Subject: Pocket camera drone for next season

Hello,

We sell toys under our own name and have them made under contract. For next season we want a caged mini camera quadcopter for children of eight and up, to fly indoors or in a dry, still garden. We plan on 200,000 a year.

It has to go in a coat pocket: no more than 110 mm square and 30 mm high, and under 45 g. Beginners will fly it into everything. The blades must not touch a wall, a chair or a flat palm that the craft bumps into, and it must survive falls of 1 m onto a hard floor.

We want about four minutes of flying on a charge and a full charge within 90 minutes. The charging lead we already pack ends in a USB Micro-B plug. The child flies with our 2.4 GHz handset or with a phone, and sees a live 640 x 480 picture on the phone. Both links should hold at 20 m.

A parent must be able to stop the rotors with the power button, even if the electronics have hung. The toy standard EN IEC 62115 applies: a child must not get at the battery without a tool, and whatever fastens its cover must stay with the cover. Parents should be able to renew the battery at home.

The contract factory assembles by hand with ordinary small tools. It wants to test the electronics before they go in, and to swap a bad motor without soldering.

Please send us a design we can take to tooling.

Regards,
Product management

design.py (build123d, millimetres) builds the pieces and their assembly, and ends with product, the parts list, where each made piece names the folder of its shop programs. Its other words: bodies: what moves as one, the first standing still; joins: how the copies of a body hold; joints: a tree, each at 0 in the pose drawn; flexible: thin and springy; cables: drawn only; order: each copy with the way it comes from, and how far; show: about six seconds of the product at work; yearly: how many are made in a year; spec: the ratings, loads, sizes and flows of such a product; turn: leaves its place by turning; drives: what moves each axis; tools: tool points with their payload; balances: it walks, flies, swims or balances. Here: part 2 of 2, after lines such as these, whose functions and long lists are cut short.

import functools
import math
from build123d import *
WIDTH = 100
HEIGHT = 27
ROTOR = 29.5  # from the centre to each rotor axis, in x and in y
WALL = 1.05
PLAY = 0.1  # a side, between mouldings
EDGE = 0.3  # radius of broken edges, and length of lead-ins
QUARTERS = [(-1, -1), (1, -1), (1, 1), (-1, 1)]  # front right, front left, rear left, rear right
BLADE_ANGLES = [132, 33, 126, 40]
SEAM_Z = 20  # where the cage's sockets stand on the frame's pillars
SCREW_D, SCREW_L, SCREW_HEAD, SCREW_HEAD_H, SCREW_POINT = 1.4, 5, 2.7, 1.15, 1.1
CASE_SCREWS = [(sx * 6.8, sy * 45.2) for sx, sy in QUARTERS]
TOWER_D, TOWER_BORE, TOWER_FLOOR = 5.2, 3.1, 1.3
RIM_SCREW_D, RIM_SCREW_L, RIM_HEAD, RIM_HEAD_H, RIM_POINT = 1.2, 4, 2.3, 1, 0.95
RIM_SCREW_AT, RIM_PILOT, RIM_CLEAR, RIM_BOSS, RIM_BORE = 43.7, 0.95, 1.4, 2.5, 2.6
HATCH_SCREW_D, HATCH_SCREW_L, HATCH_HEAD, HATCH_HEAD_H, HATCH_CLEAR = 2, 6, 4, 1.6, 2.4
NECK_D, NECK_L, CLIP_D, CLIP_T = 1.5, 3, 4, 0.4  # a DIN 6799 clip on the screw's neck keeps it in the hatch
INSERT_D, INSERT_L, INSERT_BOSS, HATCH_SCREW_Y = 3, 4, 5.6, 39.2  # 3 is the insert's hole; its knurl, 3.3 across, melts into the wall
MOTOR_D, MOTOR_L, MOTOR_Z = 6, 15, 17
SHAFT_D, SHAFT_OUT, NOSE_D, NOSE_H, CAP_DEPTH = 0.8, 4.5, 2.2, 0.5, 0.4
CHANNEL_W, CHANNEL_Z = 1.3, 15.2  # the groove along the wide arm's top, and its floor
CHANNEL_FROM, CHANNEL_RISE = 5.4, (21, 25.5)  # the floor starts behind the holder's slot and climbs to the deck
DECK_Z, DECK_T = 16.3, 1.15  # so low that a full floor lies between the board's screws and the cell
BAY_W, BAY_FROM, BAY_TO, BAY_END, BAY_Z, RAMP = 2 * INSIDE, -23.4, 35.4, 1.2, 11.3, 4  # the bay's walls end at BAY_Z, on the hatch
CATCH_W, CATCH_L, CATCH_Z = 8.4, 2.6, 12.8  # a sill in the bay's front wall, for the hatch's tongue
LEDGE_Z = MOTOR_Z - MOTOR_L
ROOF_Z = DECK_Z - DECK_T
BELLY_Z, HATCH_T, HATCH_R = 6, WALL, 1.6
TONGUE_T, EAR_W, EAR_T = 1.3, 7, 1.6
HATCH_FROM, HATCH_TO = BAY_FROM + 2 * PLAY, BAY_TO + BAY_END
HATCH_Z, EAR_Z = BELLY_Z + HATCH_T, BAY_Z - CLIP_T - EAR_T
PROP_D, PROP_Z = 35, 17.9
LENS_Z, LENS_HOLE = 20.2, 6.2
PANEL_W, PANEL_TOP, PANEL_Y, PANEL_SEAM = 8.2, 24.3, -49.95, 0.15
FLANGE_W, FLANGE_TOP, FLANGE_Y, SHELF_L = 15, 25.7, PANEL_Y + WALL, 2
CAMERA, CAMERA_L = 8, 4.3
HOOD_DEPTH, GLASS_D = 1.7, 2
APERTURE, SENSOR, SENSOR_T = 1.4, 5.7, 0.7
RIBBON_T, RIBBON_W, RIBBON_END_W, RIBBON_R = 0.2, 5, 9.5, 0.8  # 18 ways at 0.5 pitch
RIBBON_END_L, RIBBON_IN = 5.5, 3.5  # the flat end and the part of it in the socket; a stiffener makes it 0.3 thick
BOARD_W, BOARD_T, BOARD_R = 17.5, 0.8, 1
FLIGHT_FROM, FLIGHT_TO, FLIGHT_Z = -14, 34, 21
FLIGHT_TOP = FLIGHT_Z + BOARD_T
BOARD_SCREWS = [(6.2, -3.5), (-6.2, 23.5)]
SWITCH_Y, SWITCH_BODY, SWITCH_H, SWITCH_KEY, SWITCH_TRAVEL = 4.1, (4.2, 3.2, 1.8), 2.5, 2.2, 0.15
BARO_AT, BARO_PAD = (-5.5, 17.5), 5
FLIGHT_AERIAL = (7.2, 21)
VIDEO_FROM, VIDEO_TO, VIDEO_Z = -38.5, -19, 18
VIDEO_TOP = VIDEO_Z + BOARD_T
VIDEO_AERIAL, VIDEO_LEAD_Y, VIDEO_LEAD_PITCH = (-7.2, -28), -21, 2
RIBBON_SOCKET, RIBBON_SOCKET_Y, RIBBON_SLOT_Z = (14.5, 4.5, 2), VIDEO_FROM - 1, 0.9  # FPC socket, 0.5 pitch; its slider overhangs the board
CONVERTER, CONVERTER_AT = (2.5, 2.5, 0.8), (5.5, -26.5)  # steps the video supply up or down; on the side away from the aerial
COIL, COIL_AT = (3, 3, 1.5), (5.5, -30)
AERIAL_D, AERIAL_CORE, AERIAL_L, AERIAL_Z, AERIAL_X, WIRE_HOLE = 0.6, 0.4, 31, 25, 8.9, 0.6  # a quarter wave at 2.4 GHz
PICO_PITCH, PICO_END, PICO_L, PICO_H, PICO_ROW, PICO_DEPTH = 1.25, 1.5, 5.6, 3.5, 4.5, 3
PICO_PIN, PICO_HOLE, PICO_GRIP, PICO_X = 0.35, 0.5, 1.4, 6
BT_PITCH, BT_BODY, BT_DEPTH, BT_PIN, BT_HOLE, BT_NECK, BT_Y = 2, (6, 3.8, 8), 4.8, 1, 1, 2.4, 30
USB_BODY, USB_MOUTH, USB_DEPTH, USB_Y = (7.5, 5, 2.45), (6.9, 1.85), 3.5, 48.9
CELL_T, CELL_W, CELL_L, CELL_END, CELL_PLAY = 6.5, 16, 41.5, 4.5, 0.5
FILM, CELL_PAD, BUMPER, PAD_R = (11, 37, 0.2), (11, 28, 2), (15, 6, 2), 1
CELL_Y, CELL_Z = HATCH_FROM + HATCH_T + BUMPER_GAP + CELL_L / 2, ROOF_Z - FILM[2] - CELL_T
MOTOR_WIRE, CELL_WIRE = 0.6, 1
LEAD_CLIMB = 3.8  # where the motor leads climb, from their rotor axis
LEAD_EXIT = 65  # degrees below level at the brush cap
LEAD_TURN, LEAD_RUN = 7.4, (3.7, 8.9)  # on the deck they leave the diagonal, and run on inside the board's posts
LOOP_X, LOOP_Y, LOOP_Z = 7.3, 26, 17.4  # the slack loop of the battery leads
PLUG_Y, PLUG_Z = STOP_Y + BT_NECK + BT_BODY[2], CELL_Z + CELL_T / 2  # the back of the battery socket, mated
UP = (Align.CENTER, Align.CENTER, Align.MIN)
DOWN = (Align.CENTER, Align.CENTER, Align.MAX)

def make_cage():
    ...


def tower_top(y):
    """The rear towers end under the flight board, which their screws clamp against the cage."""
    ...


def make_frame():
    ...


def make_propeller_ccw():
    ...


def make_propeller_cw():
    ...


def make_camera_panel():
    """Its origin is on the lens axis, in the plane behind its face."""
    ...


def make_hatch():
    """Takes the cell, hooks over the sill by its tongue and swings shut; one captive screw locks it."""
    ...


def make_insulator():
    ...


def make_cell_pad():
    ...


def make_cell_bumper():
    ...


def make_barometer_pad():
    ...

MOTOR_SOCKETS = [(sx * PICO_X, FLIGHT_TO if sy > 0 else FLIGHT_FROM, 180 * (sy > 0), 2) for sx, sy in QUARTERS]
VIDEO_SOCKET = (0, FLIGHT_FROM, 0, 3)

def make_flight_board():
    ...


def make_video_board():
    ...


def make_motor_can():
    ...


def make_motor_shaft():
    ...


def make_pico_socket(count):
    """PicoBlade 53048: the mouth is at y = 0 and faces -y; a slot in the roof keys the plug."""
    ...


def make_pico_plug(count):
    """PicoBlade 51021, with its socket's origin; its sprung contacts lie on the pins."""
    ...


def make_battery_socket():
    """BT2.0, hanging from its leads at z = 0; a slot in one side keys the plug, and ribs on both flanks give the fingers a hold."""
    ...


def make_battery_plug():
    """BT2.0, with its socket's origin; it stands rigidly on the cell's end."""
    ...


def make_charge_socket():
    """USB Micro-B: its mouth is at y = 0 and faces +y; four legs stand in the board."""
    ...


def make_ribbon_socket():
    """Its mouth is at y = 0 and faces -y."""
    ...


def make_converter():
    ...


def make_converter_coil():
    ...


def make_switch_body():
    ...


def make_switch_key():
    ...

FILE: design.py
def aerial(corners):
    """An insulated wire whose bare end stands in a hole of its board."""
    with BuildPart() as wire:
        with BuildLine():
            FilletPolyline((0, 0, 0), *corners, radius=3 * AERIAL_D)
        with BuildSketch():
            Circle(AERIAL_D / 2)
        sweep()
        Cylinder(AERIAL_CORE / 2, BOARD_T + EDGE, align=DOWN)
    return wire.part


def make_radio_aerial():
    rise = AERIAL_Z - FLIGHT_TOP
    return aerial([(0, 0, rise), (0, rise - AERIAL_L, rise)])


def make_wifi_aerial():
    rise, aside = AERIAL_Z - VIDEO_TOP, -AERIAL_X - VIDEO_AERIAL[0]
    return aerial([(0, 0, rise), (0, AERIAL_L / 5, rise), (aside, AERIAL_L / 3, rise), (aside, AERIAL_L - rise, rise)])


def make_camera_head():
    """With the camera panel's origin: its holder lies on the flange's back, and its barrel stands in the panel's hole."""
    with BuildPart() as head:
        with BuildSketch(Plane.XZ.offset(-WALL)):
            RectangleRounded(CAMERA, CAMERA, EDGE)
        extrude(amount=WALL - CAMERA_L)
        chamfer(head.faces().sort_by(Axis.Y)[0].edges(), EDGE - PLAY)
        with Locations(Plane.XZ):
            barrel = FLANGE_Y - PANEL_Y - PLAY
            with Locations((0, 0, -WALL)):
                Cylinder(LENS_HOLE / 2 - PLAY, WALL + barrel, align=UP)
            with Locations((0, 0, barrel)):
                Cone(GLASS_D / 2 + EDGE, LENS_HOLE / 2 - 2 * PLAY, HOOD_DEPTH, align=DOWN, mode=Mode.SUBTRACT)
            Cone(SENSOR / 2, APERTURE / 2, CAMERA_L, align=DOWN, mode=Mode.SUBTRACT)
        add(make_image_sensor(), mode=Mode.SUBTRACT)
    return head.part


def make_image_sensor():
    with BuildPart() as chip:
        with BuildSketch(Plane.XZ.offset(-CAMERA_L)):
            Rectangle(SENSOR, SENSOR)
        extrude(amount=SENSOR_T)
    return chip.part


def make_camera_lens():
    with BuildPart() as lens:
        with BuildSketch(Plane.XY):
            seat = HOOD_DEPTH - (FLANGE_Y - PANEL_Y - PLAY)
            with BuildLine():
                dome = SagittaArc((GLASS_D / 2, seat), (0, seat - 0.5), 0.13)
                Polyline(dome @ 1, (0, seat), dome @ 0)
            make_face()
        revolve(axis=Axis.Y)
    return lens.part


def make_camera_ribbon():
    """Up the back of the head, over, down, and into the socket; with the head's origin."""
    back, top, low = CAMERA_L + RIBBON_T / 2, CAMERA / 2 + RIBBON_R, VIDEO_TOP + RIBBON_SLOT_Z - LENS_Z
    drop, mouth = back + 2 * RIBBON_R, RIBBON_SOCKET_Y - FLANGE_Y
    with BuildPart() as ribbon:
        with BuildSketch(Plane.YZ):
            with BuildLine():
                Line((back, -CAMERA / 2 + 1), (back, top - RIBBON_R))
                ThreePointArc((back, top - RIBBON_R), (back + RIBBON_R, top), (drop, top - RIBBON_R))
                FilletPolyline((drop, top - RIBBON_R), (drop, low), (mouth + RIBBON_IN, low), radius=RIBBON_R)
            trace(line_width=RIBBON_T)
        extrude(amount=RIBBON_END_W / 2, both=True)
        with BuildSketch(Plane.XY.offset(-CAMERA)):
            Polygon((RIBBON_W / 2, 0), (RIBBON_W / 2, drop + RIBBON_T), (RIBBON_END_W / 2, mouth + RIBBON_IN - RIBBON_END_L), (RIBBON_END_W / 2, mouth + RIBBON_IN), (0, mouth + RIBBON_IN), (0, 0), align=None)
            mirror(about=Plane.YZ)
        extrude(amount=2 * CAMERA, dir=(0, 0, 1), mode=Mode.INTERSECT)
    return ribbon.part


def make_cell():
    """The pouch, with its protection board under tape at the +y end."""
    with BuildPart() as cell:
        with Locations((0, -CELL_END / 2, 0)):
            Box(CELL_W, CELL_L - CELL_END, CELL_T, align=UP)
        fillet(cell.edges().filter_by(Axis.Y), 0.3 * CELL_T)
        fillet(cell.faces().sort_by(Axis.Y)[0].edges(), 0.12 * CELL_T)
    return cell.part


def make_cell_board():
    with BuildPart() as board:
        with Locations((0, (CELL_L - CELL_END) / 2, CELL_T / 2)):
            Box(CELL_W - 1, CELL_END, CELL_T - 1.5)
        fillet(board.faces().sort_by(Axis.Y)[-1].edges(), 0.5)
    return board.part


def pan_screw(d, length, head, height, point, tip):
    with BuildPart() as screw:
        Cylinder(head / 2, height, align=UP)
        fillet(screw.edges().group_by(Axis.Z)[-1], height / 2)
        Cylinder(d / 2, length - point, align=DOWN)
        with Locations((0, 0, -length)):
            Cone(tip / 2, d / 2, point, align=UP)
        with Locations((0, 0, height)), PolarLocations(0, 2, 0, 180):
            Box(head / 2, d / 4, height * 0.7, align=DOWN, mode=Mode.SUBTRACT)
    return screw.part


def make_screw():
    return pan_screw(SCREW_D, SCREW_L, SCREW_HEAD, SCREW_HEAD_H, SCREW_POINT, EDGE)


def make_rim_screw():
    return pan_screw(RIM_SCREW_D, RIM_SCREW_L, RIM_HEAD, RIM_HEAD_H, RIM_POINT, 2 * PLAY)


def make_hatch_screw():
    """Captive: a neck under the head runs in the hatch's ear and the clip."""
    with BuildPart() as screw:
        add(pan_screw(HATCH_SCREW_D, HATCH_SCREW_L, HATCH_HEAD, HATCH_HEAD_H, 2 * PLAY, HATCH_SCREW_D - 4 * PLAY))
        Cylinder(HATCH_SCREW_D, NECK_L, align=DOWN, mode=Mode.SUBTRACT)
        Cylinder(NECK_D / 2, NECK_L, align=DOWN)
    return screw.part


def make_clip():
    """DIN 6799, open toward +x."""
    with BuildPart() as clip:
        with BuildSketch():
            Circle(CLIP_D / 2)
            Circle(NECK_D / 2, mode=Mode.SUBTRACT)
            Rectangle(CLIP_D, 0.85 * NECK_D, align=(Align.MIN, Align.CENTER), mode=Mode.SUBTRACT)
        extrude(amount=CLIP_T)
    return clip.part


def make_insert():
    with BuildPart() as insert:
        Cylinder(INSERT_D / 2, INSERT_L, align=DOWN)
        Hole(HATCH_SCREW_D / 2)
    return insert.part


# Leads


def lead(d, colour, corners):
    """A lead through corner points, each corner rounded to a little over three diameters."""
    points, radius = [Vector(*p) for p in corners], 3.1 * d
    stations = [(points[0], (points[1] - points[0]).normalized())]
    for before, corner, after in zip(points, points[1:], points[2:]):
        into, out = (corner - before).normalized(), (after - corner).normalized()
        half = math.radians(into.get_angle(out)) / 2
        reach = radius * math.tan(half)
        if (corner - into * reach - stations[-1][0]).length > d / 2:
            stations.append((corner - into * reach, into))
        stations.append((corner + (out - into).normalized() * radius * (1 / math.cos(half) - 1), (into + out).normalized()))
        stations.append((corner + out * reach, out))
    if (points[-1] - stations[-1][0]).length < d / 2:
        stations.pop()
    stations.append((points[-1], (points[-1] - points[-2]).normalized()))
    return {"d": d, "finish": f"{colour} plastic", "through": [["frame", [round(v, 2) for v in at], [round(v, 3) for v in way]] for at, way in stations]}


def motor_lead(sx, sy, side, colour):
    """Out of the brush cap, up the holder's slot, along the wide arm's groove, over the deck and round the board's end into the plug; side is 1 for the outer lead."""
    bend, across = 3.1 * MOTOR_WIRE, side * (MOTOR_WIRE + 0.04) / 2
    cap, level, deck, dip = LEDGE_Z + CAP_DEPTH, CHANNEL_Z + 0.6 * MOTOR_WIRE, DECK_Z + 0.6 * MOTOR_WIRE, math.radians(LEAD_EXIT)
    lowest, low = LEAD_CLIMB - bend, cap - bend * (1 - math.cos(dip))
    on_arm = [(lowest - bend * math.sin(dip), cap), (lowest - bend * math.tan(dip / 2), low), (LEAD_CLIMB, low), (LEAD_CLIMB, level), (CHANNEL_RISE[0], level), (CHANNEL_RISE[1], deck)]
    path = [(ROTOR - (s + across) / math.sqrt(2), ROTOR - (s - across) / math.sqrt(2), z) for s, z in on_arm]
    plug = (FLIGHT_TO if sy > 0 else -FLIGHT_FROM) + PICO_GRIP
    x, z, turn = PICO_X + side * PICO_PITCH / 2, FLIGHT_TOP + PICO_H / 2, plug + bend + 0.5
    run, start = LEAD_RUN[0] + across, LEAD_RUN[1] + 0.7 * across
    path += [(LEAD_TURN - across / 4, LEAD_TURN + 1.2 * across, deck), (run, start, deck), (run, turn - 3 * bend, deck), (x, turn, deck), (x, turn, z), (x, plug, z)]
    return lead(MOTOR_WIRE, colour, [(sx * x, sy * y, z) for x, y, z in path])


def video_lead(way, colour):
    x, z = way * PICO_PITCH, FLIGHT_TOP + PICO_H / 2
    return lead(MOTOR_WIRE, colour, [(way * VIDEO_LEAD_PITCH, VIDEO_LEAD_Y, VIDEO_TOP), (way * VIDEO_LEAD_PITCH, VIDEO_LEAD_Y, z), (x, FLIGHT_FROM - PICO_GRIP, z)])


def cell_lead(side, colour):
    """From the battery socket round a slack loop and up through the deck into the board: with the hatch off, the socket hangs 14 below the bay."""
    x, back = side * BT_PITCH / 2, PLUG_Y + 3.2 * CELL_WIRE
    return lead(CELL_WIRE, colour, [(x, PLUG_Y, PLUG_Z), (x, back, PLUG_Z), (side * LOOP_X, back, PLUG_Z), (side * LOOP_X, LOOP_Y, PLUG_Z), (x, BT_Y, LOOP_Z), (x, BT_Y, FLIGHT_Z)])


if __name__ == "__main__":
    can, shaft, screw = make_motor_can(), make_motor_shaft(), make_screw()
    ccw, cw = make_propeller_ccw(), make_propeller_cw()
    motor_socket, motor_plug = make_pico_socket(2), make_pico_plug(2)
    motors = [Pos(sx * ROTOR, sy * ROTOR, MOTOR_Z) for sx, sy in QUARTERS]
    propellers = [Location((sx * ROTOR, sy * ROTOR, PROP_Z), angle) for (sx, sy), angle in zip(QUARTERS, BLADE_ANGLES)]
    sockets = [Location((x, y, FLIGHT_TOP), turn) for x, y, turn, _ in (*MOTOR_SOCKETS, VIDEO_SOCKET)]
    camera, flipped = Pos(0, FLANGE_Y, LENS_Z), Rot(180, 0, 0)
    battery, rim_screw = Location((0, PLUG_Y, PLUG_Z), (-90, 0, 0)), make_rim_screw()
    assembly = Compound(children=[
        Location() * make_frame(),  # Lower frame-1
        Location() * make_cage(),  # Cage-1
        camera * make_camera_panel(),  # Camera panel-1
        Location() * make_hatch(),  # Hatch-1
        *[place * can for place in motors[0::2]],  # CCW motor
        *[place * shaft for place in motors[0::2]],  # CCW motor shaft
        *[place * ccw for place in propellers[0::2]],  # CCW propeller
        *[place * can for place in motors[1::2]],  # CW motor
        *[place * shaft for place in motors[1::2]],  # CW motor shaft
        *[place * cw for place in propellers[1::2]],  # CW propeller
        Pos(0, 0, FLIGHT_Z) * make_flight_board(),  # Flight board-1
        *[place * motor_socket for place in sockets[:4]],  # Motor socket
        *[place * motor_plug for place in sockets[:4]],  # Motor plug
        sockets[4] * make_pico_socket(3),  # Video socket-1
        sockets[4] * make_pico_plug(3),  # Video plug-1
        battery * make_battery_socket(),  # Battery socket-1
        battery * make_battery_plug(),  # Battery plug-1
        Pos(0, USB_Y, FLIGHT_TOP) * make_charge_socket(),  # Charge socket-1
        Pos(0, SWITCH_Y, FLIGHT_TOP) * make_switch_body(),  # Power switch-1
        Pos(0, SWITCH_Y, FLIGHT_TOP) * make_switch_key(),  # Switch key-1
        Pos(*FLIGHT_AERIAL, FLIGHT_TOP) * make_radio_aerial(),  # Radio aerial-1
        Pos(*BARO_AT, FLIGHT_TOP) * make_barometer_pad(),  # Barometer pad-1
        Pos(0, 0, VIDEO_Z) * make_video_board(),  # Video board-1
        Pos(0, RIBBON_SOCKET_Y, VIDEO_TOP) * make_ribbon_socket(),  # Ribbon socket-1
        Pos(*CONVERTER_AT, VIDEO_TOP) * make_converter(),  # Video converter-1
        Pos(*COIL_AT, VIDEO_TOP) * make_converter_coil(),  # Converter coil-1
        Pos(*VIDEO_AERIAL, VIDEO_TOP) * make_wifi_aerial(),  # WiFi aerial-1
        camera * make_camera_head(),  # Camera head-1
        camera * make_camera_lens(),  # Camera lens-1
        camera * make_image_sensor(),  # Image sensor-1
        camera * make_camera_ribbon(),  # Camera ribbon-1
        Pos(0, CELL_Y, ROOF_Z - FILM[2]) * make_insulator(),  # Insulator-1
        Pos(0, CELL_Y, CELL_Z) * make_cell(),  # Cell-1
        Pos(0, CELL_Y, CELL_Z) * make_cell_board(),  # Cell protection-1
        Pos(0, 0, HATCH_Z) * make_cell_pad(),  # Cell pad-1
        Location((0, HATCH_FROM + HATCH_T, PLUG_Z - 2 * EDGE), (-90, 0, 0)) * make_cell_bumper(),  # Cell bumper-1
        *[Pos(x, y, tower_top(y) - TOWER_FLOOR) * flipped * screw for x, y in CASE_SCREWS],  # Screw
        *[Pos(x, y, FLIGHT_TOP) * screw for x, y in BOARD_SCREWS],  # Screw
        *[Pos(sx * RIM_SCREW_AT, sy * RIM_SCREW_AT, SEAM_Z - WALL) * flipped * rim_screw for sx, sy in QUARTERS],  # Rim screw
        Pos(0, HATCH_SCREW_Y, BAY_Z) * flipped * make_insert(),  # Insert-1
        Pos(0, HATCH_SCREW_Y, EAR_Z) * flipped * make_hatch_screw(),  # Hatch screw-1
        Location((0, HATCH_SCREW_Y, EAR_Z + EAR_T), -90) * make_clip(),  # Screw clip-1
    ])

ROTORS = ["front right rotor", "front left rotor", "rear left rotor", "rear right rotor"]
HANDS = [("CCW", 1), ("CW", 1), ("CCW", 2), ("CW", 2)]
SPIN = {"CCW": 1, "CW": -1}
LEAD_COLOURS = {"CCW": ("white", "black"), "CW": ("blue", "red")}  # outer and inner lead; white and red are plus
MOTOR = "coreless motor 6 x 15, shaft 0.8, 3.7 V, 70000 rpm unloaded, 0.6 ohm, 1.3 A"
CELL = "lithium polymer pouch cell 651640, 3.7 V, 300 mAh, 25 C, with 8 A protection board, series PTC thermistor and BT2.0 plug on its end"
CAMERA_UNIT = "camera module 8 x 8, OV2640 with JPEG encoder, 2.8 and 1.2 V, with 18-way ribbon"
SWITCH = "tactile switch PTS810 4.2 x 3.2 x 2.5, surface mount, 1.6 N"
AERIAL = "2.4 GHz quarter-wave aerial wire, insulated, 0.6"
BLACK, BLUE, NYLON = "#2b2b2d plastic", "#8fdcf5 plastic", "#efeadb plastic"
ABOVE, BELOW = [0, 0, 1], [0, 0, -1]


def copies(name, numbers):
    return [f"{name}-{n}" for n in numbers]


def put(names, way, travel):
    return {"put": names, "from": way, "travel": travel}


def spin(turns):
    return {name: SPIN[hand] * 360 * n for name, (hand, _), n in zip(ROTORS, HANDS, turns)}


product = {
    "name": "Caged mini camera quadcopter",
    "yearly": 200000,
    "pieces": {
        "Lower frame": {"folder": "lower_frame", "material": "ABS", "finish": BLACK},
        "Cage": {"folder": "cage", "material": "PP", "finish": BLACK},
        "Camera panel": {"folder": "camera_panel", "material": "ABS", "finish": BLACK},
        "Hatch": {"folder": "hatch", "material": "ABS", "finish": BLACK},
        "CCW propeller": {"folder": "propeller_ccw", "material": "PA6", "finish": BLUE},
        "CW propeller": {"folder": "propeller_cw", "material": "PA6", "finish": BLUE},
        "Flight board": {"folder": "flight_board", "material": "FR4", "finish": "green"},
        "Video board": {"folder": "video_board", "material": "FR4", "finish": "blue"},
        "Insulator": {"folder": "insulator", "material": "PET", "finish": "clear"},
        "Cell pad": {"folder": "cell_pad", "material": "foam", "finish": "dark grey foam"},
        "Cell bumper": {"folder": "cell_bumper", "material": "foam", "finish": "dark grey foam"},
        "Barometer pad": {"folder": "barometer_pad", "material": "foam", "finish": "dark grey foam"},
        **{f"{hand} motor": {"bought": f"{MOTOR}, {hand}", "material": "steel, nickel plated", "finish": "nickel", "grams": 1.6} for hand in SPIN},
        **{f"{hand} motor shaft": {"bought": f"{MOTOR}, {hand}", "material": "stainless steel", "finish": "steel", "grams": 0.087} for hand in SPIN},
        # The series is rated 1 A a pole at any size, a two-pole housing 1.5 A; a motor takes 0.9 A in a hover.
        "Motor socket": {"bought": "PicoBlade 53048-0210 socket, 1.25 mm, 2 poles, 1.5 A with two poles loaded", "material": "nylon, brass", "finish": NYLON, "grams": 0.08},
        "Motor plug": {"bought": "PicoBlade 51021-0200 plug, 1.25 mm, 2 poles, 1.5 A with two poles loaded", "material": "nylon, bronze", "finish": NYLON, "grams": 0.05},
        "Video socket": {"bought": "PicoBlade 53048-0310 socket, 1.25 mm, 3 poles, 1 A", "material": "nylon, brass", "finish": NYLON, "grams": 0.11},
        "Video plug": {"bought": "PicoBlade 51021-0300 plug, 1.25 mm, 3 poles, 1 A", "material": "nylon, bronze", "finish": NYLON, "grams": 0.07},
        "Battery socket": {"bought": "BT2.0 socket on leads, 2.0 mm, 2 banana pins, 9 A", "material": "nylon, brass", "finish": NYLON, "grams": 0.14},
        "Battery plug": {"bought": CELL, "material": "nylon, bronze", "finish": NYLON, "grams": 0.14},
        "Charge socket": {"bought": "USB Micro-B socket Molex 105017-0001, 5 V, 1.8 A", "material": "stainless steel, LCP", "finish": "steel", "grams": 0.22},
        "Ribbon socket": {"bought": "FPC socket TE 1-1734839-8, 0.5 mm, 18 ways", "material": "LCP, bronze", "finish": NYLON, "grams": 0.18},
        "Video converter": {"bought": "buck-boost converter TPS63031, 3.3 V, 2.5 x 2.5", "material": "silicon, epoxy", "finish": "black plastic", "grams": 0.02},
        "Converter coil": {"bought": "shielded power inductor 1.5 uH, 3 x 3 x 1.5, 1.5 A", "material": "ferrite, copper", "finish": "black plastic", "grams": 0.05},
        "Power switch": {"bought": SWITCH, "material": "nylon, steel", "finish": "steel", "grams": 0.05},
        "Switch key": {"bought": SWITCH, "material": "nylon", "finish": "black plastic", "grams": 0.01},
        "Radio aerial": {"bought": AERIAL, "material": "copper wire in pvc", "finish": "grey plastic", "grams": 0.03, "flexible": True},
        "WiFi aerial": {"bought": AERIAL + ", black", "material": "copper wire in pvc", "finish": "black plastic", "grams": 0.03, "flexible": True},
        "Camera head": {"bought": CAMERA_UNIT, "material": "plastic", "finish": "#33423d plastic", "grams": 0.27},
        "Camera lens": {"bought": CAMERA_UNIT, "material": "acrylic", "finish": "#7fa39c plastic"},
        "Image sensor": {"bought": CAMERA_UNIT, "material": "silicon, glass", "finish": "dark blue", "grams": 0.05},
        "Camera ribbon": {"bought": CAMERA_UNIT, "material": "polyimide, copper", "finish": "#c9801e plastic", "grams": 0.04, "flexible": True},
        "Cell": {"bought": CELL, "material": "foil pouch, lithium polymer", "finish": "silver foil", "grams": 7.2},
        "Cell protection": {"bought": CELL, "material": "circuit board under polyimide tape", "finish": "yellow tape", "grams": 0.4},
        "Screw": {"bought": f"TAPPING {SCREW_D}x{SCREW_L}"},
        "Rim screw": {"bought": f"TAPPING {RIM_SCREW_D}x{RIM_SCREW_L}"},
        "Insert": {"bought": f"INSERT M{HATCH_SCREW_D}x{INSERT_L}"},
        "Hatch screw": {"bought": f"captive pan head screw M{HATCH_SCREW_D} x {HATCH_SCREW_L}, cross recess, neck {NECK_D} x {NECK_L}", "material": "stainless steel", "finish": "steel",
                        "threads": [{"male": True, "d": HATCH_SCREW_D, "pitch": 0.4, "from": [0, 0, -NECK_L], "to": [0, 0, -HATCH_SCREW_L]}]},
        "Screw clip": {"bought": f"DIN6799 {NECK_D}"},
    },
    "bodies": {
        "frame": ["Lower frame-1"],
        **{name: [f"{hand} motor shaft-{n}", f"{hand} propeller-{n}"] for name, (hand, n) in zip(ROTORS, HANDS)},
        "switch key": ["Switch key-1"],
    },
    "joins": [
        # The can is pushed down to its ledge, 0.08 tight there and between the ribs; the split sleeve springs open on it
        *[[f"{hand} motor-{n}", "Lower frame-1", "press"] for hand, n in HANDS],
        *[[f"{hand} propeller-{n}", f"{hand} motor shaft-{n}", "press"] for hand, n in HANDS],
        ["Cage-1", "Lower frame-1", "snap"],  # at the four side posts; screws hold the spine and the corners
        ["Insert-1", "Lower frame-1", "press"],  # knurled, and melted into its hole with a hot tip
        *[[part, "Flight board-1", "solder"] for part in (*copies("Motor socket", range(1, 5)), "Video socket-1", "Charge socket-1", "Power switch-1", "Radio aerial-1")],
        *[[part, "Video board-1", "solder"] for part in ("Ribbon socket-1", "Video converter-1", "Converter coil-1", "WiFi aerial-1")],
        # Each plug is held by its sprung contacts and a friction bump, and comes out by hand
        *[[f"Motor plug-{n}", f"Motor socket-{n}", "press"] for n in range(1, 5)],
        ["Video plug-1", "Video socket-1", "press"],
        ["Battery plug-1", "Battery socket-1", "press"],
        ["Camera head-1", "Camera panel-1", "glue"],
        ["Cell protection-1", "Cell-1", "glue"],  # welded to the cell's tabs and taped down by its maker
        ["Barometer pad-1", "Flight board-1", "glue"],
        ["Insulator-1", "Lower frame-1", "glue"],
        ["Cell pad-1", "Hatch-1", "glue"],
        ["Cell bumper-1", "Hatch-1", "glue"],
    ],
    "joints": [
        *[{"name": name, "type": "hinge", "on": "frame", "moves": name, "at": [sx * ROTOR, sy * ROTOR, MOTOR_Z], "axis": ABOVE} for name, (sx, sy) in zip(ROTORS, QUARTERS)],
        {"name": "switch", "type": "slide", "on": "frame", "moves": "switch key", "at": [0, SWITCH_Y, FLIGHT_TOP + SWITCH_H], "axis": BELOW, "range": [0, SWITCH_TRAVEL]},
    ],
    # 0.5 mN m an ampere. At 46000 rpm a propeller takes 0.65 mN m and lifts about 14 g in its cage. With 0.11 ohm in the supply and 0.1 in each motor's branch,
    # full throttle gives 47500 rpm and 59 g at 4.2 V (1.5 A a motor), 44500 rpm and 52 g at 3.85 V, 43200 rpm and 49 g at 3.7 V. A hover takes 77 % duty at 3.7 V.
    "drives": [{"joint": name, "by": [f"{hand} motor-{n}", f"{hand} motor shaft-{n}"], "rated": 0.0006, "peak": 0.0007, "speed": 286000, "brake": False} for name, (hand, n) in zip(ROTORS, HANDS)],
    "tools": [{"on": "Camera head-1", "at": [0, PANEL_Y, LENS_Z], "payload_kg": 0}],
    "balances": True,
    # VUSB  5 V, 0.26 A from the charge socket J8 to the charger U6, which fills the cell in the craft in 80 minutes; the controller does not arm meanwhile, and shows red or green.
    # VBAT  3.7 V, 3.2 A in a hover and 6.2 A at most (the cell gives 7.5): cell with its plug, battery socket, two 1.0 leads, J6 of the flight board.
    # VM    VBAT behind the main MOSFET Q5. The power button SW1 turns it on and the controller holds it. Every press also pulls the controller's reset pin,
    #       so the gate pull-downs cut all four drives whatever the program does; after a second press the hold stays off and VM drops.
    # +2V8  30 mA from U5 on VM: controller U1, radio U2 with its aerial, inertial sensor U3, barometer U4, lamps; all on the flight board.
    # Motors, 1.5 A each at most: VM and the low-side MOSFETs Q1 to Q4 with their diodes, sockets J1 to J4, two 0.6 leads each. No brakes and no encoders.
    #       A 20 milliohm shunt under each MOSFET goes to the controller's converter: it trims the duty at 1.5 A, and stops all four if one stays stalled for 0.1 s.
    # Video, 0.3 A: VM, serial line and ground from J5 by three 0.6 leads; on the video board the converter U7 steps VM up or down to +3V3,
    #       which feeds the WiFi chip, and +2V8 and +1V2 feed the camera, by its ribbon. From a supply sagged to 3 V, U7 takes 0.37 A.
    #       The camera sends VGA as JPEG, 30 kB a frame. While the rotors stand it drops to 5 frames a second and 0.12 A, and after three idle minutes VM is let go.
    # The motor leads lie in grooves with pinch beads; the video and battery leads are soldered through their boards.
    "cables": [
        *[motor_lead(sx, sy, side, colour) for (sx, sy), (hand, _) in zip(QUARTERS, HANDS) for side, colour in zip((1, -1), LEAD_COLOURS[hand])],
        *[video_lead(way, colour) for way, colour in ((-1, "black"), (0, "yellow"), (1, "red"))],
        cell_lead(1, "black"),
        cell_lead(-1, "red"),
    ],
    "order": [
        {"put": ["Lower frame-1"]},
        put(["Insert-1"], BELOW, 10),
        # Each motor drops in with its leads folded up its side; they are laid in the open groove, and the plug waits beyond the board's place
        *[put([f"{hand} motor-{n}", f"{hand} motor shaft-{n}"], ABOVE, 20) for hand, n in HANDS],
        {"group": "flight unit", "steps": [
            {"put": ["Flight board-1"]},
            put(["Power switch-1", "Switch key-1"], ABOVE, 8),
            put([*copies("Motor socket", range(1, 5)), "Video socket-1", "Charge socket-1"], ABOVE, 8),
            put(["Radio aerial-1", "Barometer pad-1"], ABOVE, 10),
        ]},
        put(["@flight unit"], ABOVE, 15),
        put(copies("Screw", (5, 6)), ABOVE, 12),
        put(copies("Motor plug", (1, 2)), [0, -1, 0], 6),
        put(copies("Motor plug", (3, 4)), [0, 1, 0], 5),
        {"group": "camera", "steps": [
            {"put": ["Camera panel-1"]},
            put(["Camera head-1", "Camera lens-1", "Image sensor-1", "Camera ribbon-1"], [0, 1, 0], 8),
        ]},
        {"group": "video unit", "steps": [
            {"put": ["Video board-1"]},
            put(["Ribbon socket-1", "Video converter-1", "Converter coil-1", "WiFi aerial-1"], ABOVE, 10),
            put(["@camera"], [0, -1, 0], 8),
        ]},
        put(["@video unit"], ABOVE, 15),
        put(["Video plug-1"], [0, -1, 0], 6),
        put([f"{hand} propeller-{n}" for hand, n in HANDS], ABOVE, 10),
        put(["Cage-1"], ABOVE, 20),
        put(copies("Screw", range(1, 5)), BELOW, 15),
        put(copies("Rim screw", range(1, 5)), BELOW, 15),
        put(["Insulator-1"], BELOW, 15),
        # The battery socket hangs out of the bay on its leads; it is pushed on the cell's plug there, and the cell is laid in the hatch
        {"group": "battery", "steps": [{"put": ["Cell-1", "Cell protection-1", "Battery plug-1"]}, put(["Battery socket-1"], [0, 1, 0], 8)]},
        {"group": "lid", "steps": [
            {"put": ["Hatch-1"]},
            put(["Hatch screw-1"], BELOW, 10),
            put(["Screw clip-1"], [0, 1, 0], 5),
            put(["Cell bumper-1"], [0, 1, 0], 5),
            put(["Cell pad-1"], ABOVE, 10),
            put(["@battery"], ABOVE, 12),
        ]},
        {"put": ["@lid"], "turn": {"at": [0, BAY_FROM, CATCH_Z], "axis": [1, 0, 0], "angle": -6}, "path": [[0, CATCH_L, -EDGE], [0, 0, -12]]},
    ],
    "show": [
        {"move": {"switch": SWITCH_TRAVEL}, "seconds": 0.3},
        {"move": {"switch": 0}, "seconds": 0.3},
        {"light": True, "seconds": 0.3},
        {"move": spin((2, 2, 2, 2)), "seconds": 1.2, "steady": True},
        {"move": spin((7, 7, 7, 7)), "seconds": 1.4, "steady": True},
        {"move": spin((11, 11, 13, 13)), "seconds": 1.3, "steady": True},
        {"move": spin((17, 15, 19, 17)), "seconds": 1.3, "steady": True},
    ],
    "spec": {"size": [WIDTH, WIDTH, HEIGHT], "volts": 3.7, "watts": 20, "run_hours": 0.07,
             "grams": 34},
}
